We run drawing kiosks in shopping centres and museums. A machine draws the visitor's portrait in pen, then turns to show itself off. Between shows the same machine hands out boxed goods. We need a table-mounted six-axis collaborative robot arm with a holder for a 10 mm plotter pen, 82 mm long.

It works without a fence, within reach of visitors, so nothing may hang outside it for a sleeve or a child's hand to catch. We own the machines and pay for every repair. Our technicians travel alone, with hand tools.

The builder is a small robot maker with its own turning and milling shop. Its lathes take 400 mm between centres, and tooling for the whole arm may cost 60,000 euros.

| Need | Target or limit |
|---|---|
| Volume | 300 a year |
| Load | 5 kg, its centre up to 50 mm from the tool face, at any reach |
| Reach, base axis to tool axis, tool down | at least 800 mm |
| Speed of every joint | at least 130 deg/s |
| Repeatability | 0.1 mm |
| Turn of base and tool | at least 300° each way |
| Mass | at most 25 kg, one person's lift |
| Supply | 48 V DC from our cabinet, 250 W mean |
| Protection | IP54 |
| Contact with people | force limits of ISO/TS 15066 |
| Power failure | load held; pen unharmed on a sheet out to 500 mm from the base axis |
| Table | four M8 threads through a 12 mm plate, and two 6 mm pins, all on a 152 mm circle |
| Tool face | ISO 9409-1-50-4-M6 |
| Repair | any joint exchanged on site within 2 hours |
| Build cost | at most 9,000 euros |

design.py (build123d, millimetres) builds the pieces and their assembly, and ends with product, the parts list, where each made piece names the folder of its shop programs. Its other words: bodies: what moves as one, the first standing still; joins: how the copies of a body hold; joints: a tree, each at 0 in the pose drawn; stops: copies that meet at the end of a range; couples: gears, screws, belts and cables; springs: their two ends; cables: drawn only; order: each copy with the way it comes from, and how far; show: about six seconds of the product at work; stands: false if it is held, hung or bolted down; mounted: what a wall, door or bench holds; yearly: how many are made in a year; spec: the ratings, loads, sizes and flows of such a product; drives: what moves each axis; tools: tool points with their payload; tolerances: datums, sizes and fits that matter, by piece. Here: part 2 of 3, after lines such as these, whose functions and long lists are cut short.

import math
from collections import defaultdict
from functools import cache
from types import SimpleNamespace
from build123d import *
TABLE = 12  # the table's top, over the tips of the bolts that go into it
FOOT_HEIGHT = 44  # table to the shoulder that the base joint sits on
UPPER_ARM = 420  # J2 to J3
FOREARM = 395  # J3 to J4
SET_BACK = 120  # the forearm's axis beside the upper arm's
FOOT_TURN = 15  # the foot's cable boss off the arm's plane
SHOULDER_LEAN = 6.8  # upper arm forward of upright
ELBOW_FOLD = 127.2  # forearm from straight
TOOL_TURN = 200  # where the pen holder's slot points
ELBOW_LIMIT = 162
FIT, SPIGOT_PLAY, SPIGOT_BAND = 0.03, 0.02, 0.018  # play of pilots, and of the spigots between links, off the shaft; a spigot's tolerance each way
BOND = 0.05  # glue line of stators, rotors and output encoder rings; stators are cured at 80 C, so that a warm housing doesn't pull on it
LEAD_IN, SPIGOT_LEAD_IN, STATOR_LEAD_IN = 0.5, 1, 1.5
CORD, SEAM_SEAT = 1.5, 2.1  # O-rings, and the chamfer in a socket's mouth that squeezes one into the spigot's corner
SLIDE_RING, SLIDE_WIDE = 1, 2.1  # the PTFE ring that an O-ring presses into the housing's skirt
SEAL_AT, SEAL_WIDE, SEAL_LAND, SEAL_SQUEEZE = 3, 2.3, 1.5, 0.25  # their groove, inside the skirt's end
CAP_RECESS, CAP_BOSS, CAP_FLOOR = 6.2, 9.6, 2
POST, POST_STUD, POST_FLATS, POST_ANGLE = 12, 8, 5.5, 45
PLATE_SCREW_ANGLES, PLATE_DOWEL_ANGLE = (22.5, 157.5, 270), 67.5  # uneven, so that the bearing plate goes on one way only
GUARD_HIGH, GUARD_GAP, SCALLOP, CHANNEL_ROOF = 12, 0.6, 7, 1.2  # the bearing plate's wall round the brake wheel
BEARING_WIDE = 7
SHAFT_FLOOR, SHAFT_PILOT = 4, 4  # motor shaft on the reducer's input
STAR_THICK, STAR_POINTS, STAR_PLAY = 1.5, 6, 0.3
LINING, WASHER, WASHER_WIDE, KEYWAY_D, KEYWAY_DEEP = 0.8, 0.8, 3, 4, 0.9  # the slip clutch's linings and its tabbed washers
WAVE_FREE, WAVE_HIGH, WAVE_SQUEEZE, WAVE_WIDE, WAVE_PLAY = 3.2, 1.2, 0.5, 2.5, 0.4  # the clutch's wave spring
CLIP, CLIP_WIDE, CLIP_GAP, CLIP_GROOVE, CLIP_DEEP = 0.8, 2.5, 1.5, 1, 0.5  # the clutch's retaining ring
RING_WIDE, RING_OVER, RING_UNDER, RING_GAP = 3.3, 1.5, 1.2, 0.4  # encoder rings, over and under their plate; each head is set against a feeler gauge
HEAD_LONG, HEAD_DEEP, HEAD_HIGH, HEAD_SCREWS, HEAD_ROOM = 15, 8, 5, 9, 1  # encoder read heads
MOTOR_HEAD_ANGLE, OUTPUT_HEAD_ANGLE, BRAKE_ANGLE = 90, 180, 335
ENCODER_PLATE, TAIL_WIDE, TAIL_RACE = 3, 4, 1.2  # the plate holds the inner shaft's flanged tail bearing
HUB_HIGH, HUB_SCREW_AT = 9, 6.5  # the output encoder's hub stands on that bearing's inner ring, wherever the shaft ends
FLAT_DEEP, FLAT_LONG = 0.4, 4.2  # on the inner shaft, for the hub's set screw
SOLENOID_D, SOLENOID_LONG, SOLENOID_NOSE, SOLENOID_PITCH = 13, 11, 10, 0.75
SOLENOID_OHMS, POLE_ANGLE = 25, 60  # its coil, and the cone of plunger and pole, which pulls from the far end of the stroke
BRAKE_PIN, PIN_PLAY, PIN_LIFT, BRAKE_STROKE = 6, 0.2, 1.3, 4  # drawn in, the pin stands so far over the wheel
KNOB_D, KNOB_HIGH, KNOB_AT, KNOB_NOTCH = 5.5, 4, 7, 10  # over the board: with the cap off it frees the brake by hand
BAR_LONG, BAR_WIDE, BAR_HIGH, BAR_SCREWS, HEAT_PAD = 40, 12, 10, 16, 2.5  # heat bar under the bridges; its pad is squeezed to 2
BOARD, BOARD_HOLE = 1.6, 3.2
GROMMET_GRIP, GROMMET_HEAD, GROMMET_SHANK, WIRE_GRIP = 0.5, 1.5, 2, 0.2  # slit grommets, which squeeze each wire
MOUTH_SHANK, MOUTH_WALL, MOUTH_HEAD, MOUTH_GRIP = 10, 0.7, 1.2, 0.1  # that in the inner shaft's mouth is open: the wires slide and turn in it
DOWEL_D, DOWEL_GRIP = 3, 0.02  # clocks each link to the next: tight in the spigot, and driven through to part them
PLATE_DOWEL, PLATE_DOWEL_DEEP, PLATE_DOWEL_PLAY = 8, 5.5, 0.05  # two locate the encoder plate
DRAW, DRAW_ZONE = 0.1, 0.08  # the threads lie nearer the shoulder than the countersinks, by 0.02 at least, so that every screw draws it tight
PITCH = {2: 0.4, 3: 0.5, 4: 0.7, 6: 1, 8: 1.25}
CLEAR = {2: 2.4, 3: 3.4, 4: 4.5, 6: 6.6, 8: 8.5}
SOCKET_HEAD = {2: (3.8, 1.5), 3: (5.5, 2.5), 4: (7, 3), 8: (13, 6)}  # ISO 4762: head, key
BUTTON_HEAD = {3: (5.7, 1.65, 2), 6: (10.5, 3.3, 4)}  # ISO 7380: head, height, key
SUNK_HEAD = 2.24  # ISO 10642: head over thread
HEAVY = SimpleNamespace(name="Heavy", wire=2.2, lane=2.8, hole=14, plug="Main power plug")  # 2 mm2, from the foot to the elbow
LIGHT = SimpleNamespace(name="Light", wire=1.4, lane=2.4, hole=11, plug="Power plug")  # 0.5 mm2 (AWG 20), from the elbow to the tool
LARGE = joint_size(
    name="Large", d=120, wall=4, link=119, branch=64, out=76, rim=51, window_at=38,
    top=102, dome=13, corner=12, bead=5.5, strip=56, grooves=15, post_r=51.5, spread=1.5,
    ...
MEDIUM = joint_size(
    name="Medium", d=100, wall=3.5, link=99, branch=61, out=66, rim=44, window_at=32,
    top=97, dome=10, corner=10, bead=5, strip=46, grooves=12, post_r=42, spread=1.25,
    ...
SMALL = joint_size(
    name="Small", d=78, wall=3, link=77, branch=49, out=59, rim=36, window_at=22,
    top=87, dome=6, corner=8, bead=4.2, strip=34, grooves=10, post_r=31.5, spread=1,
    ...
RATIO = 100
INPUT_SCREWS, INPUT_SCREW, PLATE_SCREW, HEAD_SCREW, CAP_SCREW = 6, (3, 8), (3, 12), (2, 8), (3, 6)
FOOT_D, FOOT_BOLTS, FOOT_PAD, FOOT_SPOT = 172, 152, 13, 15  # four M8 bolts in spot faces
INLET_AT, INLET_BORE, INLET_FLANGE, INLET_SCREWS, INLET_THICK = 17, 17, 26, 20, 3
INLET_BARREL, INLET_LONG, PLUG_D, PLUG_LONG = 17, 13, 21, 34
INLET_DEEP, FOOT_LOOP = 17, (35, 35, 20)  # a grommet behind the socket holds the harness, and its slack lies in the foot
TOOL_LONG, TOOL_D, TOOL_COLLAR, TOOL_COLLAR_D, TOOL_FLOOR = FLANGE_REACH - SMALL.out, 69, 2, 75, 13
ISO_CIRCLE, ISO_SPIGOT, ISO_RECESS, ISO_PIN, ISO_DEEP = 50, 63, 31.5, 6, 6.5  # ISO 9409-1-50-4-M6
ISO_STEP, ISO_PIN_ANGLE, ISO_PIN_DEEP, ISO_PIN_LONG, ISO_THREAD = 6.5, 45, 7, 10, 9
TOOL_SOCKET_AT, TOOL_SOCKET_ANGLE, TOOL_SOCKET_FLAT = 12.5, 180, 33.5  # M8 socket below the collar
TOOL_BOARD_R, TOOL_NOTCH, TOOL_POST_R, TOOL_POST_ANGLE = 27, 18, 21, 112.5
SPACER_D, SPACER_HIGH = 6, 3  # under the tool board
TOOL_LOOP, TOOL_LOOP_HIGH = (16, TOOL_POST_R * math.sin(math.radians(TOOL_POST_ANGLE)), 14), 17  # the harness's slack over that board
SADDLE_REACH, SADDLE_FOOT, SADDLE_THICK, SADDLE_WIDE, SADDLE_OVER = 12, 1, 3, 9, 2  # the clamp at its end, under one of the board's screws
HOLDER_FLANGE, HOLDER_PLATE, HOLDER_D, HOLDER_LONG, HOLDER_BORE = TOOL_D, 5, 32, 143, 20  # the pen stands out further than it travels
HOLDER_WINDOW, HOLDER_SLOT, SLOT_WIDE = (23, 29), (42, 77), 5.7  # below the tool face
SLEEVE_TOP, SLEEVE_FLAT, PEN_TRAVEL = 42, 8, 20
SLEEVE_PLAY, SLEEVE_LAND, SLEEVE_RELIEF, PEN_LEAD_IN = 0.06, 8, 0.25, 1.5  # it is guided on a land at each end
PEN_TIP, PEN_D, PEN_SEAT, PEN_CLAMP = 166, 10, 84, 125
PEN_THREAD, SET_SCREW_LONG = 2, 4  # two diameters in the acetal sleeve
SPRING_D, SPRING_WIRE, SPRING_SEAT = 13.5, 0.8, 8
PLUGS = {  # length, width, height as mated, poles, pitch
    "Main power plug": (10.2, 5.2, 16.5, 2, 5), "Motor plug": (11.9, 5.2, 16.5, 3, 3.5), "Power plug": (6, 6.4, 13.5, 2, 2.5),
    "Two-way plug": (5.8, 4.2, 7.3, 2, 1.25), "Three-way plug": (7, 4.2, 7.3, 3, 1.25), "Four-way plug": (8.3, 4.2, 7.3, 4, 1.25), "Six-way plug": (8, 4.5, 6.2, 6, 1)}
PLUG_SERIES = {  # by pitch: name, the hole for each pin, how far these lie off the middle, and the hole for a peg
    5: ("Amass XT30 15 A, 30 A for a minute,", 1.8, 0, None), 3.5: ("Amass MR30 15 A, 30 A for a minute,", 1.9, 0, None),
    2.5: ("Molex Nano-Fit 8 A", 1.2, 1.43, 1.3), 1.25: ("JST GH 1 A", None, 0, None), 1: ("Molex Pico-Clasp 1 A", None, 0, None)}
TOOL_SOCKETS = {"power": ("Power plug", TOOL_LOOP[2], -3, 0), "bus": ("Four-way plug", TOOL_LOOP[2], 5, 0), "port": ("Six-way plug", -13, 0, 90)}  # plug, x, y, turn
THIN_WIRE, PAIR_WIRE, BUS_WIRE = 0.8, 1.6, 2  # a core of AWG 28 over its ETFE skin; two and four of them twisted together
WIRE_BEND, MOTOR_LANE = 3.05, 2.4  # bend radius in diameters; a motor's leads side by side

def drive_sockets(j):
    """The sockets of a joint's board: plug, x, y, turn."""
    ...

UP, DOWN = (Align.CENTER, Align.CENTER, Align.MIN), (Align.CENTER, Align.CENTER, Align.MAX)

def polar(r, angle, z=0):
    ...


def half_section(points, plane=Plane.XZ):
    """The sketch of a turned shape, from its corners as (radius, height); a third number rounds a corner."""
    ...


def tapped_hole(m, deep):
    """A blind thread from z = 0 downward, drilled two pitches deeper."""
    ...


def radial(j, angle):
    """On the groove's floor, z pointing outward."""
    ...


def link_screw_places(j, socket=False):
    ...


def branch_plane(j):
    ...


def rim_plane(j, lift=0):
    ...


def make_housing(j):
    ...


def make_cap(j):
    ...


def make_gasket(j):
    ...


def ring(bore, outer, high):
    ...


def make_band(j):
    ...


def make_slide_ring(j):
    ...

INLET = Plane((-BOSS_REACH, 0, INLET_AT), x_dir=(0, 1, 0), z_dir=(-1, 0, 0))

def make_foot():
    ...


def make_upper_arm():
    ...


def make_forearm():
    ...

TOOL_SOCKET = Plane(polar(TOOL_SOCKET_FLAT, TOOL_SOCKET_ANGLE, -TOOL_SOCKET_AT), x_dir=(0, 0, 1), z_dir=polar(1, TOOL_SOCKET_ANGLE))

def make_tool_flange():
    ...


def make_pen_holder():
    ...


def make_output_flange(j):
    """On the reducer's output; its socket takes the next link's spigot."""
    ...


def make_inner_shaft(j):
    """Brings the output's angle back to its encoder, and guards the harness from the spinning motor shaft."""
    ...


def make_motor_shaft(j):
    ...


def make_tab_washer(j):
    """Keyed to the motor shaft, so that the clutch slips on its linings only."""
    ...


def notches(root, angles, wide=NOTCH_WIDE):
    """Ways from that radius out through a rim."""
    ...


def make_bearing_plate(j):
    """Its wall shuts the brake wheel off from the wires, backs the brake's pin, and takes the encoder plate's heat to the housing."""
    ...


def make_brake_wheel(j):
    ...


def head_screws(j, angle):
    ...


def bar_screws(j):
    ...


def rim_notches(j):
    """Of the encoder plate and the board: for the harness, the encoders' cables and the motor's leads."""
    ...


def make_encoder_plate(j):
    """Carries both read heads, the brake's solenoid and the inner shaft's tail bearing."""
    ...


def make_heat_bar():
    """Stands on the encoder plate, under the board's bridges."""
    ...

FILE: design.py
def encoder_hub_outline(j):
    """Its ring stands on z = 0, and its nose on the tail bearing's inner ring."""
    bore, seat, boss, nose = j.journal / 2, (j.ring_bore - BOND) / 2, j.journal / 2 + 4, j.tail_lip - RING_OVER
    return [(bore + 0.3, nose), (bore + TAIL_RACE, nose), (bore + TAIL_RACE, 0), (seat - 0.3, 0), (seat, 0.3), (seat, RING_WIDE), (seat + 1, RING_WIDE),
            (seat + 1, RING_WIDE + 1), (boss, RING_WIDE + 1), (boss, HUB_HIGH), (bore, HUB_HIGH), (bore, nose + 0.3)]


def hub_screw_place(j):
    return Location(Plane((0, j.journal / 2 + SET_SCREW_LONG - FLAT_DEEP, HUB_SCREW_AT), x_dir=(1, 0, 0), z_dir=(0, 1, 0)))


def make_encoder_hub(j):
    with BuildPart() as hub:
        revolve(half_section(encoder_hub_outline(j)), Axis.Z)
        with Locations(hub_screw_place(j)):
            Hole(j.hub_screw / 2, 5)
    return hub.part


def pin_holes(sockets):
    with BuildSketch() as holes:
        for kind, x, y, turn in sockets.values():
            *_, poles, pitch = PLUGS[kind]
            _, hole, row, peg = PLUG_SERIES[pitch]
            if hole:
                with Locations(Location((x, y), turn) * Pos(0, row)):
                    with GridLocations(pitch, 0, poles, 1):
                        Circle(hole / 2)
            if peg:
                with Locations(Location((x, y), turn) * Pos(0, 0.1)):
                    Circle(peg / 2)
    return holes.sketch


def make_drive_board(j):
    with BuildPart() as board:
        with BuildSketch():
            Circle(j.board_r)
            add(rim_notches(j), mode=Mode.SUBTRACT)
            add(notches(j.pin_r - KNOB_D / 2 - 0.75, (BRAKE_ANGLE,), KNOB_NOTCH), mode=Mode.SUBTRACT)
            Circle(j.centre.hole / 2, mode=Mode.SUBTRACT)
            with PolarLocations(j.post_r, 4, POST_ANGLE):
                Circle(BOARD_HOLE / 2, mode=Mode.SUBTRACT)
            add(pin_holes(drive_sockets(j)), mode=Mode.SUBTRACT)
        extrude(amount=BOARD)
    return board.part


def make_tool_board():
    with BuildPart() as board:
        with BuildSketch():
            Circle(TOOL_BOARD_R)
            add(notches(TOOL_NOTCH, (TOOL_SOCKET_ANGLE,)), mode=Mode.SUBTRACT)
            with PolarLocations(TOOL_POST_R, 2, TOOL_POST_ANGLE):
                Circle(BOARD_HOLE / 2, mode=Mode.SUBTRACT)
            add(pin_holes(TOOL_SOCKETS), mode=Mode.SUBTRACT)
        extrude(amount=BOARD)
    return board.part


def pen_sleeve_outline():
    """Measured from the tool face, like the holder."""
    r, bore, seat = (HOLDER_BORE - SLEEVE_PLAY) / 2, PEN_D / 2 + 0.05, SPRING_D / 2 - SPRING_WIRE - 0.4
    waist, upper, lower, mouth = r - SLEEVE_RELIEF, -SLEEVE_TOP - SLEEVE_LAND, SLEEVE_LAND - HOLDER_LONG, bore + PEN_LEAD_IN * math.tan(math.radians(30))
    return [(0, 3 - SLEEVE_TOP), (seat, 3 - SLEEVE_TOP), (seat, -SLEEVE_TOP), (r - LEAD_IN, -SLEEVE_TOP), (r, -SLEEVE_TOP - LEAD_IN), (r, upper), (waist, upper - 1),
            (waist, lower + 1), (r, lower), (r, -HOLDER_LONG), (mouth, -HOLDER_LONG), (bore, PEN_LEAD_IN - HOLDER_LONG), (bore, -PEN_SEAT), (0, -PEN_SEAT)]


GUIDE_SCREWS = [Location(Plane((SLEEVE_FLAT, 0, -z), x_dir=(0, 0, 1), z_dir=(1, 0, 0))) for z in (HOLDER_SLOT[0] + PEN_TRAVEL, HOLDER_SLOT[1])]
PEN_SCREW = Location(Plane((-PEN_D / 2 - SET_SCREW_LONG, 0, -PEN_CLAMP), x_dir=(0, 0, 1), z_dir=(-1, 0, 0)))


def make_pen_sleeve():
    with BuildPart() as sleeve:
        revolve(half_section(pen_sleeve_outline()), Axis.Z)
        with Locations(*GUIDE_SCREWS):
            Cylinder(3, 3, align=UP, mode=Mode.SUBTRACT)
            add(tapped_hole(3, INPUT_SCREW[1] + 1), mode=Mode.SUBTRACT)
        with Locations(PEN_SCREW):
            Hole(PEN_THREAD / 2, SET_SCREW_LONG + 1)
    return sleeve.part


# ---------------------------------------------------------------- Bought pieces
def turned(outline):
    with BuildPart() as part:
        revolve(half_section(outline), Axis.Z)
    return part.part


def keyed(outline, key, top, deep):
    with BuildPart() as screw:
        revolve(half_section(outline), Axis.Z)
        with BuildSketch(Plane.XY.offset(top)):
            RegularPolygon(key / 2, 6, major_radius=False)
        extrude(amount=-deep, mode=Mode.SUBTRACT)
    return screw.part


def make_socket_screw(m, long):
    head, key = SOCKET_HEAD[m]
    return keyed([(0, -long), (m / 2, -long), (m / 2, 0), (head / 2, 0), (head / 2, m), (0, m)], key, m, m / 2)


def make_button_screw(m, long):
    head, high, key = BUTTON_HEAD[m]
    return keyed([(0, -long), (m / 2, -long), (m / 2, 0), (head / 2, 0), (head / 2, high / 4), (head * 0.4, high * 0.7), (key * 0.62, high), (0, high)], key, high, high * 0.6)


def make_sunk_screw(m, long):
    head = SUNK_HEAD * m / 2
    return keyed([(0, -long), (m / 2, -long), (m / 2, m / 2 - head), (head, 0), (0, 0)], m / 2 + 0.5, 0, m / 2)


def make_set_screw(m):
    r, tip = m / 2, m / 8
    return keyed([(0, -SET_SCREW_LONG), (r - tip, -SET_SCREW_LONG), (r, tip - SET_SCREW_LONG), (r, 0), (0, 0)], {2: 0.9, 3: 1.5}[m], 0, 1.5)


def make_dowel(d, long):
    return turned([(0, 0), (d * 0.4, 0), (d / 2, d / 10), (d / 2, long - d / 10), (d * 0.4, long), (0, long)])


def make_post():
    with BuildPart() as post:
        with BuildSketch():
            RegularPolygon(POST_FLATS / 2, 6, major_radius=False, rotation=30)
        extrude(amount=POST)
        Cylinder(3 / 2, POST_STUD, align=DOWN)
        with Locations((0, 0, POST)):
            Cylinder(3 / 2, 7, align=DOWN, mode=Mode.SUBTRACT)
    return post.part


def make_reducer_housing(j):
    """Seated on z = 0, its output toward -z and its input toward +z."""
    body, front, well, bore = j.gear_body / 2 - FIT / 2, 3 - j.gear_out, j.output / 2 + 0.45, j.gear_shaft / 2 + 0.45
    with BuildPart() as case:
        revolve(half_section([(well, front), (body, front), (body, -j.gear_thick), (j.gear_flange / 2, -j.gear_thick), (j.gear_flange / 2, 0), (body, 0),
                              (body, j.gear_depth - 0.8), (body - 0.8, j.gear_depth), (bore, j.gear_depth), (bore, -2), (well, -2)]), Axis.Z)
        with PolarLocations(j.gear_circle / 2, j.gear_screws):
            Hole(j.gear_screw[0] / 2 + 0.25)
    return case.part


def make_reducer_output(j):
    r, bore = j.output / 2, j.gear_shaft / 2 + 0.45
    with BuildPart() as disc:
        revolve(half_section([(bore, -j.gear_out), (r - 0.5, -j.gear_out), (r, 0.5 - j.gear_out), (r, -2.3), (bore, -2.3)]), Axis.Z)
        with Locations((0, 0, -j.gear_out)):
            with PolarLocations(j.output_circle / 2, j.output_screws):
                Hole(j.output_screw[0] / 2, 2 * j.output_screw[0])
    return disc.part


def make_reducer_input(j):
    bore, shaft, end, front = j.gear_bore / 2, j.gear_shaft / 2, j.input / 2, 1 - j.gear_out
    with BuildPart() as part:
        revolve(half_section([(bore, front), (shaft, front), (shaft, j.gear_depth + 0.4), (end, j.gear_depth + 0.4), (end, j.gear_input), (bore, j.gear_input)]), Axis.Z)
        with Locations((0, 0, j.gear_input)):
            with PolarLocations(j.input_circle / 2, INPUT_SCREWS):
                Hole(3 / 2, 5)
    return part.part


def make_stator_stack(j):
    with BuildPart() as stack:
        add(ring(j.stator_bore, j.stator, j.stack))
        with PolarLocations(j.stator_bore / 2, 18):
            Box(2.4, 1.2, j.stack, align=UP, mode=Mode.SUBTRACT)
    return stack.part


def make_stator_windings(j):
    outer, inner, edge = j.coil_d / 2, j.stator_bore / 2 + 1.3, j.coil * 0.3
    with BuildPart() as windings:
        for z, way in ((0, -1), (j.stack, 1)):
            revolve(half_section([(r, z + way * h) for r, h in ((inner, 0), (outer, 0), (outer, j.coil - edge), (outer - edge, j.coil), (inner + edge, j.coil), (inner, j.coil - edge))]), Axis.Z)
        with Locations((0, 0, -j.coil), (0, 0, j.stack + j.coil)):
            with PolarLocations((outer + inner) / 2, 18, 10):
                Box(outer - inner + 2, 1, j.coil * 1.5, mode=Mode.SUBTRACT)
    return windings.part


def make_rotor(j):
    outer = j.stator_bore / 2 - 0.6
    with BuildPart() as rotor:
        add(ring(j.rotor_bore, 2 * outer, j.stack + 4))
        with PolarLocations(outer, 20):
            Box(outer - j.rotor_bore / 2, 0.5, j.stack + 4, align=UP, mode=Mode.SUBTRACT)
    return rotor.part


def make_bearing_inner(j):
    return ring(j.bearing, j.bearing + 0.35 * (j.bearing_outer - j.bearing) + 1, BEARING_WIDE)


def make_bearing_outer(j):
    """With its seals."""
    outer, lip, seal = j.bearing_outer / 2, j.bearing_outer / 2 - 2, (j.bearing + 0.35 * (j.bearing_outer - j.bearing) + 1) / 2 + 0.1
    return turned([(outer, 0), (outer, BEARING_WIDE), (lip, BEARING_WIDE), (lip, BEARING_WIDE - 0.5), (seal, BEARING_WIDE - 0.5), (seal, 0.5), (lip, 0.5), (lip, 0)])


def make_tail_inner(j):
    return ring(j.journal, j.journal + 2 * TAIL_RACE, TAIL_WIDE)


def make_tail_outer(j):
    """With its flange and shields."""
    outer, flange, under = j.tail_outer / 2, j.tail_flange / 2, TAIL_WIDE - j.tail_lip
    race, shield, recess = outer - 0.8, j.journal / 2 + TAIL_RACE + 0.1, 0.3
    return turned([(outer, 0), (outer, under), (flange, under), (flange, TAIL_WIDE), (race, TAIL_WIDE), (race, TAIL_WIDE - recess),
                   (shield, TAIL_WIDE - recess), (shield, recess), (race, recess), (race, 0)])


def make_clip(j):
    with BuildPart() as clip:
        add(ring(j.clip_bore, j.clip_bore + 2 * CLIP_WIDE, CLIP))
        with PolarLocations(j.clip_bore / 2, 1, 180 / j.waves):
            Box(4 * CLIP_WIDE, CLIP_GAP, CLIP, align=UP, mode=Mode.SUBTRACT)
    return clip.part


def make_o_ring(bore):
    with BuildPart() as seal:
        Torus((bore + CORD) / 2, CORD / 2)
    return seal.part


def make_lining(j):
    return ring(j.bearing + STAR_PLAY, j.washer, LINING)


def make_wave_spring(j):
    rise, count = WAVE_HIGH + WAVE_SQUEEZE - j.wave_thick, 8 * j.waves

    def wave(d):
        return Edge.make_spline([polar(d / 2, 360 * k / count, rise / 2 * (1 + math.cos(math.pi * k / 4))) for k in range(count)], periodic=True, parameters=list(range(count + 1)))

    with BuildPart() as spring:
        extrude(Face.make_surface_from_curves(wave(j.wave_bore), wave(j.wave_outer)), amount=j.wave_thick, dir=(0, 0, 1))
    return spring.part


HEAD_HOLES = [(HEAD_DEEP / 2 + 0.5, side * HEAD_SCREWS / 2) for side in (-1, 1)]


def make_encoder_head(hole):
    with BuildPart() as head:
        Box(HEAD_DEEP, HEAD_LONG, HEAD_HIGH, align=(Align.MIN, Align.CENTER, Align.MIN))
        fillet(head.edges().filter_by(Axis.Z), 1)
        with Locations(*HEAD_HOLES):
            Hole(hole / 2)
    return head.part


def make_shaft_grommet(j):
    """Pushed into the inner shaft's mouth from z = 0; the wires run over its rounded lip."""
    grip, bore, head = (j.tube_bore + MOUTH_GRIP) / 2, j.tube_bore / 2 - MOUTH_WALL, j.tube_bore / 2 + 1.1
    return turned([(bore, -MOUTH_SHANK), (grip - 0.3, -MOUTH_SHANK), (grip, 1 - MOUTH_SHANK), (grip, 0), (head, 0), (head, MOUTH_HEAD), (bore, MOUTH_HEAD, MOUTH_HEAD)])


def make_grommet(harness):
    """Pushed into its hole from z = 0, which closes it on the two power wires and the bus cable between them."""
    r, grip, shank = harness.hole / 2, (harness.hole + GROMMET_GRIP) / 2, GROMMET_SHANK
    with BuildPart() as grommet:
        revolve(half_section([(0, -shank), (r - 0.1, -shank), (grip, GROMMET_GRIP - shank), (grip, 0), (grip + 0.55, 0), (grip + 0.55, GROMMET_HEAD), (0, GROMMET_HEAD)]), Axis.Z)
        Hole((BUS_WIRE - WIRE_GRIP) / 2)
        with GridLocations(0, 2 * harness.lane, 1, 2):
            Hole((harness.wire - WIRE_GRIP) / 2)
    return grommet.part


def make_saddle():
    """Its screw is on the origin; the wires pass along x."""
    high = TOOL_LOOP_HIGH
    with BuildPart() as saddle:
        with BuildSketch():
            Circle(SPACER_D / 2)
            Rectangle(SADDLE_REACH, SPACER_D, align=(Align.MIN, Align.CENTER))
            Circle(BOARD_HOLE / 2, mode=Mode.SUBTRACT)
        extrude(amount=SADDLE_FOOT)
        with Locations((SADDLE_REACH, 0)):
            Box(SADDLE_THICK, SADDLE_WIDE, high + SADDLE_OVER, align=UP)
        with BuildSketch(Plane.YZ.offset(SADDLE_REACH)):
            with Locations((0, high)):
                Circle(BUS_WIRE / 2)
                with GridLocations(2 * LIGHT.lane, 0, 2, 1):
                    Circle(LIGHT.wire / 2)
        extrude(amount=SADDLE_THICK, both=True, mode=Mode.SUBTRACT)
    return saddle.part


def make_heat_pad():
    with BuildPart() as pad:
        Box(BAR_LONG, BAR_WIDE, HEAT_PAD, align=UP)
    return pad.part


SOLENOID_TOP, PLUNGER_D, STEM_D = ENCODER_PLATE + SOLENOID_LONG, 8, 3
POLE_TOP, POLE_SLOPE = SOLENOID_TOP - 2, 1 / math.tan(math.radians(POLE_ANGLE / 2))


def make_solenoid():
    """Its nose screws into the encoder plate, from z = 0."""
    r, nose, pin, core, stem, top = SOLENOID_D / 2, SOLENOID_NOSE / 2, BRAKE_PIN / 2 + 0.1, PLUNGER_D / 2 + 0.1, STEM_D / 2 + 0.1, SOLENOID_TOP
    pole = [(edge, POLE_TOP - (edge - STEM_D / 2) * POLE_SLOPE) for edge in (stem, core)]
    return turned([(pin, 0), (nose, 0), (nose, ENCODER_PLATE), (r, ENCODER_PLATE), (r, top), (stem, top), *pole, (core, 2), (pin, 2)])


def make_brake_pin():
    """Drawn in, as it stands while the coil is on; its spring pushes it down between the brake wheel's points."""
    r, core, stem, knob, top = BRAKE_PIN / 2, PLUNGER_D / 2, STEM_D / 2, KNOB_D / 2, POLE_TOP
    tip, grip = WASHER + LINING + STAR_THICK + PIN_LIFT - GUARD_HIGH, ENCODER_PLATE + POST + BOARD + KNOB_AT
    return turned([(0, tip), (r - 0.4, tip), (r, tip + 0.4), (r, 2 + BRAKE_STROKE), (core, 2 + BRAKE_STROKE), (core, top - (core - stem) * POLE_SLOPE), (stem, top), (stem, grip),
                   (knob, grip), (knob, grip + KNOB_HIGH - 0.5), (knob - 0.5, grip + KNOB_HIGH), (0, grip + KNOB_HIGH)])


def make_plug(kind):
    """A board socket with its keyed plug in it."""
    long, wide, high, poles, pitch = PLUGS[kind]
    with BuildPart() as plug:
        Box(long, wide, high * 0.55, align=UP)
        Box(long - 1, wide - 2, high, align=UP)
        with Locations((0, 1 - wide / 2, high * 0.55)):
            Box(long / 3, 1.8, high * 0.35, align=UP)
        with Locations((0, 0, high)):
            with GridLocations(pitch, 0, poles, 1):
                Box(pitch * 0.6, pitch * 0.6, 1, mode=Mode.SUBTRACT)
    return plug.part


def make_inlet():
    with BuildPart() as inlet:
        with BuildSketch():
            RectangleRounded(INLET_FLANGE, INLET_FLANGE, 3)
            with GridLocations(INLET_SCREWS, INLET_SCREWS, 2, 2):
                Circle(CLEAR[3] / 2, mode=Mode.SUBTRACT)
        extrude(amount=INLET_THICK)
        Cylinder(INLET_BARREL / 2, INLET_LONG, align=UP)
        Cylinder(INLET_BORE / 2 - 0.5, 8, align=DOWN)
    return inlet.part


def make_supply_plug():
    r, bore = PLUG_D / 2, INLET_BARREL / 2
    return turned([(bore, 0), (r, 0), (r, 11), (r - 1.5, 12), (r - 1.5, 24), (6.5, 30), (6.5, PLUG_LONG), (0, PLUG_LONG), (0, 7), (bore, 7)])


def make_tool_socket():
    with BuildPart() as socket:
        revolve(half_section([(0, -8), (4, -8), (4, 0), (5.5, 0), (5.5, 2.5), (3.4, 2.5), (3.4, -2), (0, -2)]), Axis.Z)
        Cylinder(2.7, 3.6)
        with PolarLocations(1.7, 6):
            Cylinder(0.35, 4, align=UP, mode=Mode.SUBTRACT)
    return socket.part


def make_socket_cap():
    """Its skirt is squeezed into the tool socket's mouth."""
    return turned([(0, 3.7), (2.8, 3.7), (2.8, -1), (3.3, -1), (3.7, -0.3), (3.7, 2.5), (5.5, 2.5), (5.5, 5, 0.8), (0, 5)])


def make_pen():
    r = PEN_D / 2
    return turned([(0, -PEN_SEAT), (r, -PEN_SEAT), (r, 17 - PEN_TIP), (r - 0.8, 16 - PEN_TIP), (1.5, 3 - PEN_TIP), (0.4, -PEN_TIP), (0, -PEN_TIP)])


def make_pen_spring():
    return ring(SPRING_D - 2 * SPRING_WIRE, SPRING_D, SLEEVE_TOP - SPRING_SEAT)


SIZES = {j.name: j for j in (LARGE, MEDIUM, SMALL)}


# ---------------------------------------------------------------- Where the joints stand
def frame(origin, x_dir, z_dir):
    return Location(Plane(origin, x_dir=x_dir, z_dir=z_dir))


X, Y, Z = Vector(1, 0, 0), Vector(0, 1, 0), Vector(0, 0, 1)
ALONG_UPPER, ALONG_FOREARM = Z.rotate(Axis.Y, SHOULDER_LEAN), Z.rotate(Axis.Y, SHOULDER_LEAN + ELBOW_FOLD)
AT_1 = Z * (TABLE + FOOT_HEIGHT + LARGE.out)
AT_2 = AT_1 + Y * (LARGE.branch + LARGE.out)
AT_3 = AT_2 + ALONG_UPPER * UPPER_ARM
AT_4 = AT_3 - Y * SET_BACK + ALONG_FOREARM * FOREARM
AT_5 = AT_4 + Y * (SMALL.out + SMALL.branch)
AT_6 = AT_5 + X * (SMALL.out + SMALL.branch)
J1, J2, J3 = frame(AT_1, Y, Z), frame(AT_2, ALONG_UPPER, Y), frame(AT_3, -ALONG_UPPER, Y)
J4, J5, J6 = frame(AT_4, -ALONG_FOREARM, -Y), frame(AT_5, -Y, -X), frame(AT_6, -X, Z)
BRANCH_1, BRANCH_2, BRANCH_3, BRANCH_4, BRANCH_5, BRANCH_6 = (at * Location(branch_plane(j)) for at, j in zip((J1, J2, J3, J4, J5, J6), (LARGE, LARGE, MEDIUM, SMALL, SMALL, SMALL)))
FOOT = Pos(0, 0, TABLE) * Rot(0, 0, FOOT_TURN)
FOOT_TOP = FOOT * Pos(0, 0, FOOT_HEIGHT)
ELBOW = frame(AT_3 - Y * MEDIUM.out, ALONG_FOREARM, Y)
TOOL = frame(AT_6 - Z * SMALL.out, polar(1, TOOL_TURN), Z)
TOOL_FACE = TOOL * Pos(0, 0, -TOOL_LONG)

# ---------------------------------------------------------------- Pieces
PIECES, MAKERS = {}, {}
DARK, SATIN, PALE, PINK = "#4d4b4a paint", "#a8a5a3 paint", "#c4c6bb paint", "#f070b4 plastic"


def made(name, material, finish, maker, *sizes, **more):
    PIECES[name] = {"folder": name.lower().replace(" ", "_"), "material": material, "finish": finish, **more}
    MAKERS[name] = (maker, sizes)


def bought(name, sold_as, maker, *sizes, **more):
    PIECES[name] = {"bought": sold_as, **more}
    MAKERS[name] = (maker, sizes)


def thread(m, start, end, male=False, pitch=None):
    return {"male": male, "d": m, "pitch": pitch or PITCH[m], "from": list(start), "to": list(end)}


def thread_ring(m, circle, count, start, end):
    return [thread(m, polar(circle / 2, 360 * k / count, start), polar(circle / 2, 360 * k / count, end)) for k in range(count)]


def socket_screw(screw):
    return "Socket screw M{}x{}, thread lock".format(*screw)


def link_screw(j):
    return "Link screw M{}x{}, thread lock".format(*j.link_screw)


def link_dowel(j):
    return f"Link dowel {DOWEL_D}x{j.link_screw[1]}"


CAP_SCREWS = "Cap screw, nylon patch"  # at 0.3 N m its head seals on the moulded seat
HUB_SCREWS = {3: "Hub set screw, thread lock", 2: "Small hub set screw, thread lock"}
STANDOFFS, BRIGHT_SCREWS = "Standoff, thread lock", "Stainless screw M3x8, thread lock"
made("Foot", "aluminium A356", PALE, make_foot)
made("Upper arm", "aluminium 6061-T6", SATIN, make_upper_arm)
made("Forearm", "aluminium A356", SATIN, make_forearm)
made("Tool flange", "aluminium 6061-T6", "polished aluminium", make_tool_flange)
made("Tool board", "FR4", "green", make_tool_board)
made("Pen holder", "aluminium 6061-T6", "polished aluminium", make_pen_holder)
made("Pen sleeve", "acetal (POM)", "white plastic", make_pen_sleeve)
made("Pen spring", "stainless steel 304", "stainless steel", make_pen_spring)
made("Heat bar", "aluminium 6061-T6", "aluminium", make_heat_bar)
for j in SIZES.values():
    made(f"{j.name} housing", "aluminium A356", DARK, make_housing, j)
    made(f"{j.name} cap", "PC-ABS", PINK, make_cap, j)
    made(f"{j.name} cap gasket", "foam", "black rubber", make_gasket, j)
    made(f"{j.name} band", "rubber NBR", "black rubber", make_band, j)
    made(f"{j.name} slide ring", "PTFE", "#77787a plastic", make_slide_ring, j, flexible=True)
    made(f"{j.name} output flange", "aluminium 6061-T6", "#4d4b4a anodised aluminium", make_output_flange, j)
    made(f"{j.name} inner shaft", "aluminium 6061-T6", "aluminium", make_inner_shaft, j)
    made(f"{j.name} motor shaft", "aluminium 7075-T6", "aluminium", make_motor_shaft, j)
    made(f"{j.name} bearing plate", "aluminium 6061-T6", "aluminium", make_bearing_plate, j)
    made(f"{j.name} brake wheel", "stainless spring steel 301", "stainless steel", make_brake_wheel, j)
    made(f"{j.name} tab washer", "stainless spring steel 301", "stainless steel", make_tab_washer, j)
    made(f"{j.name} encoder plate", "aluminium 5052-H32", "aluminium", make_encoder_plate, j)
    made(f"{j.name} encoder hub", "aluminium 6061-T6", "aluminium", make_encoder_hub, j)
    made(f"{j.name} drive board", "FR4", "green", make_drive_board, j)
    reducer = f"strain wave reducer with crossed roller bearing, hollow unit {j.gear} of the high-torque series, {RATIO} to 1, {j.gear_torque} N m, bore {j.gear_bore}, flange {j.gear_flange}"
    motor = f"frameless torque motor {j.stator} x {j.stack}, bore {j.rotor_bore}, {j.torque} N m, 48 V, {j.rpm} rpm, with a thermistor in its winding"
    bearing = f"sealed thin section ball bearing {j.bearing} x {j.bearing_outer} x {BEARING_WIDE}, radial, clearance C3"
    tail = f"shielded flanged thin section ball bearing {j.journal} x {j.tail_outer} x {TAIL_WIDE}, series F6700, clearance C3"
    bought(f"{j.name} reducer housing", reducer, make_reducer_housing, j, material="alloy steel", finish="grey steel", grams=j.gear_grams[0])
    bought(f"{j.name} reducer output", reducer, make_reducer_output, j, material="bearing steel", finish="bright steel", grams=j.gear_grams[1],
           threads=thread_ring(j.output_screw[0], j.output_circle, j.output_screws, -j.gear_out, 2 * j.output_screw[0] - j.gear_out))
    bought(f"{j.name} reducer input", reducer, make_reducer_input, j, material="alloy steel", finish="bright steel", grams=j.gear_grams[2],
           threads=thread_ring(3, j.input_circle, INPUT_SCREWS, j.gear_input, j.gear_input - 5))
    bought(f"{j.name} stator", motor, make_stator_stack, j, material="laminated silicon steel", finish="steel", grams=j.motor_grams[0])
    bought(f"{j.name} stator windings", motor, make_stator_windings, j, material="copper, potted", finish="copper", grams=j.motor_grams[1])
    bought(f"{j.name} rotor", motor, make_rotor, j, material="steel ring with neodymium magnets", finish="nickel", grams=j.motor_grams[2])
    bought(f"{j.name} bearing inner ring", bearing, make_bearing_inner, j, material="bearing steel", finish="ground steel", grams=0.4 * j.bearing)
    bought(f"{j.name} bearing outer ring", bearing, make_bearing_outer, j, material="bearing steel", finish="ground steel", grams=0.5 * j.bearing)
    bought(f"{j.name} brake lining", f"friction washer {j.bearing + STAR_PLAY:g} x {j.washer} x {LINING}, dry running, friction 0.35", make_lining, j,
           material="phenolic laminate", finish="brown plastic")
    bought(f"{j.name} brake wave spring", f"wave spring washer {j.wave_bore:g} x {j.wave_outer:g} x {j.wave_thick}, {j.waves} waves, {WAVE_FREE} high when free, {j.wave_force} N at a height of {WAVE_HIGH}",
           make_wave_spring, j, material="spring steel", finish="bright steel", flexible=True)
    bought(f"{j.name} retaining ring", f"shaft circlip of flat wire, without lugs, {j.bearing} x {CLIP}, groove {j.clip_bore:g} x {CLIP_GROOVE}", make_clip, j,
           material="spring steel", finish="blackened steel")
    bought(f"{j.name} motor encoder ring", f"absolute magnetic encoder ring {j.bearing} x {j.ring}, two tracks", ring, j.bearing, j.ring, RING_WIDE, material="steel", finish="blackened steel")
    bought(f"{j.name} output encoder ring", f"absolute magnetic encoder ring {j.ring_bore} x {j.ring}, two tracks", ring, j.ring_bore, j.ring, RING_WIDE, material="steel", finish="blackened steel")
    bought(f"{j.name} tail bearing inner ring", tail, make_tail_inner, j, material="bearing steel", finish="ground steel")
    bought(f"{j.name} tail bearing outer ring", tail, make_tail_outer, j, material="bearing steel", finish="ground steel")
    bought(f"{j.name} shaft grommet", f"open nylon grommet for a bore of {j.tube_bore}, {MOUTH_SHANK} long", make_shaft_grommet, j, material="PA6", finish="white plastic")
    for seal, bore in (("seam", j.spigot), ("slide", round(j.seal_floor))):
        bought(f"{j.name} {seal} O-ring", f"ORING {bore}x{CORD}", make_o_ring, bore, material="rubber NBR", finish="black rubber")
    bought(link_screw(j), "ISO10642 M{}x{}".format(*j.link_screw), make_sunk_screw, *j.link_screw)
    bought(link_dowel(j), f"ISO2338 {DOWEL_D}x{j.link_screw[1]}", make_dowel, DOWEL_D, j.link_screw[1])
    for screw in (j.gear_screw, j.output_screw, INPUT_SCREW, PLATE_SCREW, HEAD_SCREW):
        bought(socket_screw(screw), "ISO4762 M{}x{}".format(*screw), make_socket_screw, *screw)
for harness in (HEAVY, LIGHT):
    bought(f"{harness.name} harness grommet", f"slit cable grommet {harness.hole} x {GROMMET_SHANK}, three holes", make_grommet, harness, material="rubber NBR", finish="black rubber")
for kind, (*_, poles, pitch) in PLUGS.items():
    bought(kind, f"{PLUG_SERIES[pitch][0]} board socket with its keyed plug, {poles} poles", make_plug, kind, material="PA6", finish="white plastic" if pitch < 3 else "yellow plastic", grams=0.3 * poles * pitch)
SOLENOID = (f"tubular brake solenoid 12 V, 6 W for 50 ms to pull in and 1 W to hold, {SOLENOID_OHMS} ohm, {POLE_ANGLE} degree pole, M10 x 0.75, "  # set with thread lock
            f"pin pushed out by its spring (0.15 N out, 0.45 N in), stroke {BRAKE_STROKE}, with a rear stem and knob")
bought("Brake solenoid", SOLENOID, make_solenoid, material="steel", finish="zinc steel", grams=9, threads=[thread(SOLENOID_NOSE, (0, 0, 0), (0, 0, ENCODER_PLATE), True, SOLENOID_PITCH)])
bought("Brake pin", SOLENOID, make_brake_pin, material="hardened steel", finish="bright steel", grams=7)
bought("Motor encoder head", "absolute magnetic encoder read head, 17 bit, SPI, 3.3 V, with two M2 inserts", make_encoder_head, HEAD_SCREW[0], material="epoxy", finish="black plastic", grams=1.5,
       threads=[thread(HEAD_SCREW[0], (x, y, HEAD_HIGH), (x, y, 0)) for x, y in HEAD_HOLES])
bought("Output encoder head", "absolute magnetic encoder read head, 19 bit, SPI, 3.3 V", make_encoder_head, CLEAR[HEAD_SCREW[0]], material="epoxy", finish="black plastic", grams=1.5)
bought("Thermal pad", f"thermal gap pad {BAR_LONG} x {BAR_WIDE} x {HEAT_PAD}, 3 W/mK, insulating, self-adhesive on one side", make_heat_pad, material="silicone", finish="grey rubber")
bought("Plate dowel", f"ISO2338 {DOWEL_D}x{PLATE_DOWEL}", make_dowel, DOWEL_D, PLATE_DOWEL)
bought("Board spacer", f"round spacer {SPACER_D} x {BOARD_HOLE} x {SPACER_HIGH}, brass", ring, BOARD_HOLE, SPACER_D, SPACER_HIGH, material="brass", finish="brass")
bought(STANDOFFS, f"male-female hexagon standoff M3 x {POST} + {POST_STUD}, {POST_FLATS} across flats, brass", make_post, material="brass", finish="brass", grams=2.7,
       threads=[thread(3, (0, 0, -0.75), (0, 0, -POST_STUD), True), thread(3, (0, 0, POST), (0, 0, POST - 7))])
bought(CAP_SCREWS, "ISO7380 M{}x{}".format(*CAP_SCREW), make_button_screw, *CAP_SCREW, finish="stainless steel")
bought(BRIGHT_SCREWS, "ISO4762 M{}x{}".format(*INPUT_SCREW), make_socket_screw, *INPUT_SCREW, finish="stainless steel")
bought("Holder screw", "ISO7380 M6x12", make_button_screw, 6, 12)
bought("Foot bolt", "ISO4762 M8x25", make_socket_screw, 8, 25, finish="stainless steel")
for m, name in HUB_SCREWS.items():
    bought(name, f"ISO4026 M{m}x{SET_SCREW_LONG}", make_set_screw, m)
bought("Pen set screw", f"ISO4026 M{PEN_THREAD}x{SET_SCREW_LONG}", make_set_screw, PEN_THREAD)
bought("Tool dowel", f"ISO2338 {ISO_PIN}x{ISO_PIN_LONG}", make_dowel, ISO_PIN, ISO_PIN_LONG)  # h8

bought("Supply socket", "circular flange socket M17 with its flange seal, 48 V 40 A on two pairs of contacts, and four for CAN and stop", make_inlet, material="zinc", finish="nickel", grams=28,
       threads=[thread(INLET_BARREL, (0, 0, INLET_LONG), (0, 0, INLET_LONG - 7), True, 1)])
bought("Supply plug", "circular cable plug M17, 48 V 40 A on two pairs of contacts, and four for CAN and stop", make_supply_plug, material="zinc", finish="nickel", grams=40,
       threads=[thread(INLET_BARREL, (0, 0, 0), (0, 0, 7), False, 1)])
bought("Tool socket", "M8 panel socket with its seal, 6 poles, 24 V 1.5 A", make_tool_socket, material="brass", finish="nickel", grams=4, threads=[thread(8, (0, 0, -0.5), (0, 0, -8), True, 0.75)])
bought("Tool socket cap", "push-in sealing cap for an M8 socket", make_socket_cap, material="rubber NBR", finish="black rubber")
bought("Cable saddle", "screw-down stand-off cable clamp, nylon", make_saddle, material="PA6", finish="white plastic")
bought("Pen", "fibre-tip plotter pen 10 x 82", make_pen, material="PP", finish="#d8d8d2 plastic", grams=6)

# ---------------------------------------------------------------- Copies, joins and order of assembly
PLACES, BODIES, JOINS, JOINTS, COUPLES, DRIVES, STOPS, CABLES = defaultdict(list), defaultdict(list), [], [], [], [], [], []


def put(piece, body, *places):
    """Sets copies of a piece on a body, and gives their names."""
    names = [f"{piece}-{len(PLACES[piece]) + k + 1}" for k in range(len(places))]
    PLACES[piece] += places
    BODIES[body] += names
    return names


def way(at, direction):
    return [round(v, 5) for v in (at * Pos(direction)).position - at.position]


def spot(at, point):
    return [round(v, 3) for v in (at * Pos(point)).position]


def step(names, at, direction, travel):
    return {"put": names, "from": way(at, direction), "travel": travel}


def group(name, *steps):
    return {"group": name, "steps": list(steps)}


def join(a, b, how):
    JOINS.append([a[0], b[0], how])


def circle_of(at, r, count, z, start=0, flip=False):
    return [at * Rot(0, 0, start + 360 * k / count) * Pos(r, 0, z) * Rot(180 * flip, 0, 0) for k in range(count)]


def plugged_board(piece, body, at, sockets):
    board = put(piece, body, at)
    plugs = [put(kind, body, at * Pos(x, y, BOARD) * Rot(0, 0, turn)) for kind, x, y, turn in sockets.values()]
    for plug in plugs:
        join(plug, board, "solder")  # only the socket is soldered; its plug, drawn with it, comes with the harness
    return board, [{"put": board}, step(sum(plugs, []), at, Z, 20)]


def seal_seam(j, at, body):
    """The step that rolls an O-ring down a spigot."""
    return step(put(f"{j.name} seam O-ring", body, at * Pos(0, 0, CORD / 2)), at, Z, 20)


def fasten(j, at, body, spigot):
    """The steps that close an interface: its dowel, its ring of screws, and the band over them."""
    dowel = put(link_dowel(j), body, at * radial(j, 0) * Pos(0, 0, -j.link_screw[1]))
    join(dowel, spigot, "press")
    screws = [step(put(link_screw(j), body, at * place * Pos(0, 0, DRAW / 2)), at * place, Z, 20) for place in link_screw_places(j)]
    # The band is a closed ring: it waits, stretched, beside its groove and is slid in last
    return [step(dowel, at * radial(j, 0), Z, 20), *screws, {"put": put(f"{j.name} band", body, at * Pos(0, 0, j.land + 0.1)), "in_place": "opened"}]


def module(name, j, at, case, mate, driven, limits):
    """One joint. Its housing is on the body case; its output flange, at mate, is on the body driven."""
    size, spin, pin, slip = j.name, f"{name} rotor", f"{name} brake", f"{name} brake wheel"
    out = mate * Pos(0, 0, j.out)

    def level(z, base=at):
        return base * Pos(0, 0, z)

    housing = put(f"{size} housing", case, at)
    stator, windings = put(f"{size} stator", case, level(j.z_stack)), put(f"{size} stator windings", case, level(j.z_stack))
    gear, output, wave = put(f"{size} reducer housing", case, level(j.z_seat)), put(f"{size} reducer output", driven, level(j.z_seat, out)), put(f"{size} reducer input", spin, level(j.z_seat))
    shaft, rotor = put(f"{size} motor shaft", spin, level(j.z_input)), put(f"{size} rotor", spin, level(j.z_stack - 2))
    flange, tube = put(f"{size} output flange", driven, mate), put(f"{size} inner shaft", driven, level(j.z_floor))
    plate = put(f"{size} bearing plate", case, level(j.z_plate))
    dowels = put("Plate dowel", case, *circle_of(at, j.post_r, 2, j.z_encoder - PLATE_DOWEL_DEEP, PLATE_DOWEL_ANGLE))
    inner, outer = put(f"{size} bearing inner ring", spin, level(j.z_deck - BEARING_WIDE)), put(f"{size} bearing outer ring", case, level(j.z_deck - BEARING_WIDE))
    star, clip = put(f"{size} brake wheel", slip, level(j.z_star)), put(f"{size} retaining ring", spin, level(j.z_clip))
    washers = put(f"{size} tab washer", spin, level(j.z_deck), level(j.z_star + STAR_THICK + LINING))
    linings = put(f"{size} brake lining", spin, level(j.z_star - LINING), level(j.z_star + STAR_THICK))
    spring = put(f"{size} brake wave spring", spin, level(j.z_clip - WAVE_HIGH - WAVE_SQUEEZE / 2))
    motor_ring = put(f"{size} motor encoder ring", spin, level(j.z_ring))
    carrier = put(f"{size} encoder plate", case, level(j.z_encoder))
    tail_inner, tail_outer = put(f"{size} tail bearing inner ring", driven, level(j.z_tail)), put(f"{size} tail bearing outer ring", case, level(j.z_tail))
    hub, output_ring = put(f"{size} encoder hub", driven, level(j.z_hub)), put(f"{size} output encoder ring", driven, level(j.z_hub))
    brake_at = at * Pos(polar(j.pin_r, BRAKE_ANGLE, j.z_encoder))
    solenoid, plunger = put("Brake solenoid", case, brake_at), put("Brake pin", pin, brake_at)
    board, soldering = plugged_board(f"{size} drive board", case, level(j.z_board), drive_sockets(j))
    # The harness is held in the window and in the board, and only guided in the shaft's mouth
    grommet = put(f"{j.side.name} harness grommet", case, at * Pos(j.r, 0, j.window_at) * Rot(0, 90, 0))
    relief, mouth = put(f"{j.centre.name} harness grommet", case, level(j.z_board + BOARD)), put(f"{size} shaft grommet", driven, level(j.z_floor, out) * Rot(180, 0, 0))
    under, over = j.z_encoder - HEAD_HIGH, j.z_encoder + ENCODER_PLATE
    posts = [put(STANDOFFS, case, *circle_of(at, j.post_r, 4, z, POST_ANGLE)) for z in (over, j.z_board + BOARD)]
    for a, b, how in ((stator, housing, "glue"), (rotor, shaft, "glue"), (tube, flange, "press"), (inner, shaft, "press"), (outer, plate, "press"),
                      (motor_ring, shaft, "glue"), (output_ring, hub, "glue"), (tail_inner, tube, "press"), (tail_outer, carrier, "press"),
                      (clip, shaft, "snap"), (dowels[:1], plate, "press"), (dowels[1:], plate, "press"),
                      (grommet, housing, "press"), (relief, board, "press"), (mouth, tube, "press")):
        join(a, b, how)
    cooling = []
    if j.bar_r:
        bar, pad = put("Heat bar", case, at * Pos(0, -j.bar_r, over)), put("Thermal pad", case, at * Pos(0, -j.bar_r, over + BAR_HIGH))
        screws = put(socket_screw(INPUT_SCREW), case, *[level(j.z_encoder) * p * Rot(180, 0, 0) for p in bar_screws(j)])
        cooling = [step(bar, at, Z, 15), step(screws, at, -Z, 15), step(pad, at, Z, 15)]
        join(pad, bar, "glue")

    steps = [
        group(f"{name} motor shaft", {"put": shaft}, step(rotor, at, -Z, 40)),
        group(f"{name} gear", {"put": gear + output + wave}, step([f"@{name} motor shaft"], at, Z, 20),
              step(put(socket_screw(INPUT_SCREW), spin, *circle_of(at, j.input_circle / 2, INPUT_SCREWS, j.z_input + SHAFT_FLOOR)), at, Z, 60)),
        # The slide ring is stretched over a cone into its groove, where its ramp rides up the greased O-ring, and sized in a sleeve
        group(f"{name} output", {"put": flange}, step(put(f"{size} slide O-ring", driven, level(j.seal_at + SEAL_WIDE / 2, mate)), at, Z, 15),
              step(put(f"{size} slide ring", driven, level(j.seal_at + (SEAL_WIDE - SLIDE_WIDE) / 2, mate)), at, Z, 15), step(tube, at, Z, 15)),
        group(f"{name} bearing plate", {"put": plate}, step(dowels, at, Z, 20)),
        group(f"{name} encoder plate", {"put": carrier}, step(solenoid + plunger, at, Z, 20),
              step(put("Motor encoder head", case, level(under) * Rot(0, 0, MOTOR_HEAD_ANGLE) * Pos(j.head_r, 0)), at, -Z, 15),
              step(put(socket_screw(HEAD_SCREW), case, *[level(over) * p for p in head_screws(j, MOTOR_HEAD_ANGLE)]), at, Z, 15),
              step(put("Output encoder head", case, level(over) * Rot(0, 0, OUTPUT_HEAD_ANGLE) * Pos(j.head_r, 0)), at, Z, 15),
              step(put(socket_screw(HEAD_SCREW), case, *[level(over + HEAD_HIGH) * p for p in head_screws(j, OUTPUT_HEAD_ANGLE)]), at, Z, 15), *cooling),
        group(f"{name} output encoder", {"put": hub}, step(output_ring, at, -Z, 10)),
        group(f"{name} board", *soldering, step(relief, at, Z, 20)),
        # A fixture turns the stator's leads to the side away from the branch, and holds it while its bond cures
        group(name, {"put": housing}, step(grommet, at, X, 30), step(stator + windings, at, -Z if j.from_front else Z, 100), step([f"@{name} gear"], at, -Z, 130),
              step(put(socket_screw(j.gear_screw), case, *circle_of(at, j.gear_circle / 2, j.gear_screws, j.z_seat - j.gear_thick, flip=True)), at, -Z, 45),
              step([f"@{name} bearing plate"], at, Z, 60), step(inner + outer, at, Z, 50),
              step(put(socket_screw(PLATE_SCREW), case, *[at * Pos(polar(j.plate_screw_r, angle, j.z_deck)) for angle in PLATE_SCREW_ANGLES]), at, Z, 50),
              *[step(part, at, Z, 40) for part in (washers[:1], linings[:1], star, linings[1:], washers[1:], spring, clip, motor_ring)],
              step([f"@{name} output"], at, -Z, 150),
              step(put(socket_screw(j.output_screw), driven, *circle_of(out, j.output_circle / 2, j.output_screws, j.z_floor, flip=True)), at, -Z, 30),
              step([f"@{name} encoder plate"], at, Z, 40), step(posts[0], at, Z, 30), step(tail_inner + tail_outer, at, Z, 30), step([f"@{name} output encoder"], at, Z, 30),
              step(put(HUB_SCREWS[j.hub_screw], driven, level(j.z_hub) * hub_screw_place(j)), at, Y, j.r),
              step([f"@{name} board"], at, Z, 30), step(posts[1], at, Z, 30), step(mouth, at, -Z, 25), seal_seam(j, at * Location(branch_plane(j)), case))]
    closing = [step(put(f"{size} cap gasket", case, at * Location(rim_plane(j))), at, Z, 70), step(put(f"{size} cap", case, at), at, Z, 75),
               step(put(CAP_SCREWS, case, *circle_of(at, j.post_r, 4, j.z_boss + CAP_FLOOR, POST_ANGLE)), at, Z, 30)]

    parent, child = (driven, case) if name in ("base", "shoulder") else (case, driven)
    axis = {"at": spot(at, (0, 0, 0)), "axis": way(at, Z)}
    JOINTS.extend([{"name": name, "type": "hinge", "on": parent, "moves": child, **axis, "range": limits},
                   {"name": spin, "type": "hinge", "on": case, "moves": spin, **axis},
                   {"name": slip, "type": "hinge", "on": spin, "moves": slip, **axis, "holds_by": linings[1:] + star},  # slips when the pin strikes at speed
                   {"name": pin, "type": "slide", "on": case, "moves": pin, "at": spot(brake_at, (0, 0, 0)), "axis": way(at, -Z), "range": [0, BRAKE_STROKE], "holds_by": solenoid + plunger}])
    STOPS.extend({"joint": pin, "at": end, "between": plunger + solenoid} for end in (0, BRAKE_STROKE))
    COUPLES.append({"follows": spin, "drive": name, "ratio": RATIO if child == case else -RATIO, "between": wave + output, "unit": True})
    DRIVES.append({"joint": name, "by": stator + rotor, "rated": j.rated, "peak": j.peak, "speed": min(j.rpm * 6 // RATIO // 10 * 10, 260), "brake": True})
    return SimpleNamespace(j=j, at=at, out=out, case=case, driven=driven, housing=housing, steps=steps, closing=closing)


foot = put("Foot", "foot", FOOT)
FULL_TURNS = [-360, 360]
base = module("base", LARGE, J1, "turret", FOOT_TOP, "foot", FULL_TURNS)
shoulder = module("shoulder", LARGE, J2, "upper arm", BRANCH_1, "turret", [-360 - SHOULDER_LEAN, 360 - SHOULDER_LEAN])
elbow = module("elbow", MEDIUM, J3, "upper arm", ELBOW, "forearm", [-ELBOW_LIMIT - ELBOW_FOLD, ELBOW_LIMIT - ELBOW_FOLD])
wrist_1 = module("wrist 1", SMALL, J4, "forearm", BRANCH_5, "wrist link 1", FULL_TURNS)
wrist_2 = module("wrist 2", SMALL, J5, "wrist link 1", BRANCH_6, "wrist link 2", FULL_TURNS)
wrist_3 = module("wrist 3", SMALL, J6, "wrist link 2", TOOL, "tool", FULL_TURNS)
MODULES = [base, shoulder, elbow, wrist_1, wrist_2, wrist_3]

INLET_PLACE, TOOL_BOARD = FOOT * Location(INLET), TOOL * Pos(0, 0, TOOL_FLOOR - TOOL_LONG + SPACER_HIGH)
TOOL_PORT, TOOL_POSTS = TOOL * Location(TOOL_SOCKET), [TOOL_BOARD * Pos(polar(TOOL_POST_R, TOOL_POST_ANGLE + half, BOARD)) for half in (0, 180)]
forearm, tool_flange = put("Forearm", "forearm", ELBOW), put("Tool flange", "tool", TOOL)
tool_dowel, holder = put("Tool dowel", "tool", TOOL_FACE * Pos(polar(ISO_CIRCLE / 2, ISO_PIN_ANGLE, -HOLDER_PLATE))), put("Pen holder", "tool", TOOL_FACE)
sleeve, pen, pen_spring = put("Pen sleeve", "pen", TOOL_FACE), put("Pen", "pen", TOOL_FACE), put("Pen spring", "tool", TOOL_FACE * Pos(0, 0, -SLEEVE_TOP))
guides = put(BRIGHT_SCREWS, "pen", *[TOOL_FACE * place for place in GUIDE_SCREWS])
bolts = put("Foot bolt", "foot", *circle_of(FOOT, FOOT_BOLTS / 2, 4, FOOT_PAD, 45))
tool_socket, socket_cap = put("Tool socket", "tool", TOOL_PORT), put("Tool socket cap", "tool", TOOL_PORT)
inlet_grommet = put(f"{HEAVY.name} harness grommet", "foot", INLET_PLACE * Pos(0, 0, -INLET_DEEP) * Rot(0, 0, 90))
for a, b in ((tool_dowel, holder), (socket_cap, tool_socket), (inlet_grommet, foot)):
    join(a, b, "press")
JOINTS.append({"name": "pen", "type": "slide", "on": "tool", "moves": "pen", "at": spot(TOOL_FACE, (0, 0, -PEN_SEAT)), "axis": [0, 0, 1], "range": [0, PEN_TRAVEL]})
STOPS += [{"joint": "pen", "at": 0, "between": [guides[1], holder[0]]}, {"joint": "pen", "at": PEN_TRAVEL, "between": [guides[0], holder[0]]}]

ORDER = [
    *[s for m in MODULES for s in m.steps],
    group("tool board", *plugged_board("Tool board", "tool", TOOL_BOARD, TOOL_SOCKETS)[1]),
    group("tool flange", {"put": tool_flange}, step(tool_socket, TOOL_PORT, Z, 15), step(socket_cap, TOOL_PORT, Z, 15), seal_seam(SMALL, TOOL, "tool"),
          step(put("Board spacer", "tool", *circle_of(TOOL, TOOL_POST_R, 2, TOOL_FLOOR - TOOL_LONG, TOOL_POST_ANGLE)), TOOL, Z, 45), step(["@tool board"], TOOL, Z, 30),
          step(put("Cable saddle", "tool", TOOL_POSTS[0]), TOOL, Z, 35),
          step(put(socket_screw(PLATE_SCREW), "tool", TOOL_POSTS[0] * Pos(0, 0, SADDLE_FOOT), TOOL_POSTS[1]), TOOL, Z, 35)),
    group("forearm", {"put": forearm}, seal_seam(MEDIUM, ELBOW, "forearm")),
    group("pen", {"put": sleeve}, step(pen, TOOL, -Z, 70), step(put("Pen set screw", "pen", TOOL_FACE * PEN_SCREW), TOOL, -X, 10)),
    group("pen holder", {"put": holder}, step(tool_dowel, TOOL, Z, 20), step(pen_spring, TOOL, -Z, 150), step(["@pen"], TOOL, -Z, 115), step(guides, TOOL, X, 20)),
    # Base and shoulder are joined before the foot is under them, which would stand in the driver's way
    group("base and shoulder", {"put": ["@base"]}, step(["@shoulder"], BRANCH_1, Z, 20), *fasten(LARGE, BRANCH_1, "turret", base.housing)),
    {"put": foot}, seal_seam(LARGE, FOOT_TOP, "foot"), step(inlet_grommet, INLET_PLACE, Z, 25), step(put("Supply socket", "foot", INLET_PLACE), INLET_PLACE, Z, 15),
    step(put(BRIGHT_SCREWS, "foot", *[INLET_PLACE * Pos(polar(INLET_SCREWS / math.sqrt(2), 45 + 90 * k, INLET_THICK)) for k in range(4)]), INLET_PLACE, Z, 20),
    step(bolts, FOOT, Z, 45),
    step(["@base and shoulder"], FOOT_TOP, Z, 20), *fasten(LARGE, FOOT_TOP, "foot", foot),
    step(put("Upper arm", "upper arm", BRANCH_2), BRANCH_2, Z, 20), *fasten(LARGE, BRANCH_2, "upper arm", shoulder.housing),
    step(["@elbow"], BRANCH_3, -Z, 20), *fasten(MEDIUM, BRANCH_3, "upper arm", elbow.housing),
    step(["@forearm"], ELBOW, -Z, 20), *fasten(MEDIUM, ELBOW, "forearm", forearm),
    step(["@wrist 1"], BRANCH_4, -Z, 20), *fasten(SMALL, BRANCH_4, "forearm", wrist_1.housing),
    step(["@wrist 2"], BRANCH_5, -Z, 20), *fasten(SMALL, BRANCH_5, "wrist link 1", wrist_2.housing),
    step(["@wrist 3"], BRANCH_6, -Z, 20), *fasten(SMALL, BRANCH_6, "wrist link 2", wrist_3.housing),
    step(["@tool flange"], TOOL, -Z, 20), *fasten(SMALL, TOOL, "tool", tool_flange),
    *[s for m in MODULES for s in m.closing],
    step(["@pen holder"], TOOL, -Z, 10), step(put("Holder screw", "tool", *circle_of(TOOL_FACE, ISO_CIRCLE / 2, 4, -HOLDER_PLATE, flip=True)), TOOL, -Z, 20),
    step(put("Supply plug", "foot", INLET_PLACE * Pos(0, 0, INLET_LONG - 7)), INLET_PLACE, Z, 15)]

# ---------------------------------------------------------------- Wiring, all
# Rails: 48 V comes from the cabinet to the foot's socket, and passes from board to board on a red and a black wire: 2 mm2 with
#   XT30 plugs as far as the elbow, then, behind that board's fuse of 7 A, 0.5 mm2 with Nano-Fit plugs to the tool. It bears 15 A,
#   and 30 A for 3 s; the mean is 5 A. At rated torque and full speed the three sizes take 11.3, 6.6 and 1.8 A each, and so
#   wrists and tool 5.8 A together; the controller plans its moves within the rail. The cabinet has the rail's fuse (15 A, slow),
#   contactor and braking resistor.
#   Each drive board makes 12 V 0.6 A (gate drivers, brake) and 3.3 V 0.3 A (controller, encoders, bus); the tool board, behind
#   a fuse of 1 A, makes 24 V 0.6 A for the tool socket and 3.3 V.
# Bus and stop: a twisted quad runs beside the rail, with CAN and the two 24 V channels of the cabinet's stop relay.
#   It has no ground core, and so shares none of the rail's return. On each drive board gate drivers and brake get their 12 V through
#   two switches in series, one for each channel. If either opens, the bridge is dead and the pin drops, whatever the controller does.
#   The stop button opens both. Controllers and encoders stay alive through a stop; the contactor opens if a board reports a stuck switch.
# Each motor: its board's three MOSFET half bridges, by three leads to the MR30 plug. At rated torque the three sizes
#   take 9.6, 5.4 and 1.5 A a phase; at peak, for under a second, 14, 9 and 3.8 A. A twisted pair brings its thermistor, and
#   a second one lies at the bridges; the controller limits the current by both.
# Each brake: its board's low-side switch, by two leads; the motor eases the wheel off the pin before the pin is drawn.
#   The switch gives the coil 0.48 A to draw the pin, and then chops it to 0.2 A.
# Each encoder: its board's controller, by a six-core cable. Both are absolute. The motor's gives the rotor's angle from the moment
#   the power is on, and the joint's fine position; the output's tells which of its turns the motor is on (3.6 degrees each).
# Tool socket: the tool board's two outputs and two inputs, by a six-way ribbon.
# Each run is a lead of loose, fine-stranded wires with a keyed plug at both ends; Nano-Fit housings are clicked on after threading.
#   Where it passes a joint it is held only at the board and in the next link. Between these grips it lies loose in the shaft and in
#   a loop beyond it, with no twist at the middle of the range.
#   The runs in upper arm and forearm are cut 60 mm longer than they are drawn, for plugging
RED, BLACK, BLUE, YELLOW, GREY = (f"{colour} plastic" for colour in ("red", "black", "blue", "yellow", "grey"))


def on(body, at, *points):
    return [(body, (at * Pos(point)).position) for point in points]


def wire(d, finish, corners):
    """A wire along straight runs, bent round each corner."""
    runs = [(b - a).normalized() for (_, a), (_, b) in zip(corners, corners[1:])]
    through = [(*corners[0], runs[0])]
    for (body, corner), before, after in zip(corners[1:], runs, runs[1:]):
        reach = max(WIRE_BEND * d * math.tan(math.radians(before.get_angle(after)) / 2), 1)
        through += [(body, corner - before * reach, before), (body, corner + after * reach, after)]
    through.append((*corners[-1], runs[-1]))
    CABLES.append({"d": d, "finish": finish, "through": [[body, [round(v, 2) for v in point], [round(v, 3) for v in run]] for body, point, run in through]})


def pole_of(socket, pole):
    """Where a wire leaves its plug, over the board's underside; the middle of the plug for a cable."""
    kind, x, y, turn = socket
    _, _, high, poles, pitch = PLUGS[kind]
    return Vector(x, y, BOARD + high - 1) + polar(0 if pole is None else (pole - (poles - 1) / 2) * pitch, turn)


def arch(m, socket, pole, d, x, y, lift=0):
    """Out of a plug of the joint's board and over, to go down at x, y."""
    start = pole_of(drive_sockets(m.j)[socket], pole) + Z * m.j.z_board
    top = start.Z + WIRE_BEND * d + 0.05 + lift
    return on(m.case, m.at, start, (start.X, start.Y, top), (x, y, top))


def by_centre(m, kind, pole, d, above, beyond, lane):
    """From the board, loosely down the inner shaft, to the origin of beyond on the driven link; above and lane: off the middle at its two ends."""
    j, across, steps = m.j, m.at.y_axis.direction * above, 3
    lay = across.get_signed_angle(beyond.y_axis.direction * lane, m.at.z_axis.direction) if lane else 0
    down = [polar(above, 90 + lay * k / steps, j.z_board + (j.z_floor + MOUTH_SHANK + 2 - j.z_board) * k / steps) for k in range(1, steps + 1)]
    return (arch(m, f"centre {kind}", pole, d, 0, above, 2.5) + on(m.case, m.at, (0, above, j.z_board - GROMMET_SHANK))
            + on(m.driven, m.at, *down) + on(m.driven, beyond, (0, lane, 0)))


def slack(body, at, lane, back, wide, ahead):
    """A flat loop from the origin: away along -x, round by +y, and back to the x axis."""
    return on(body, at, (lane - back, lane, 0), (lane - back, wide - lane, 0), (ahead - lane, wide - lane, 0), (ahead - lane, -lane, 0))
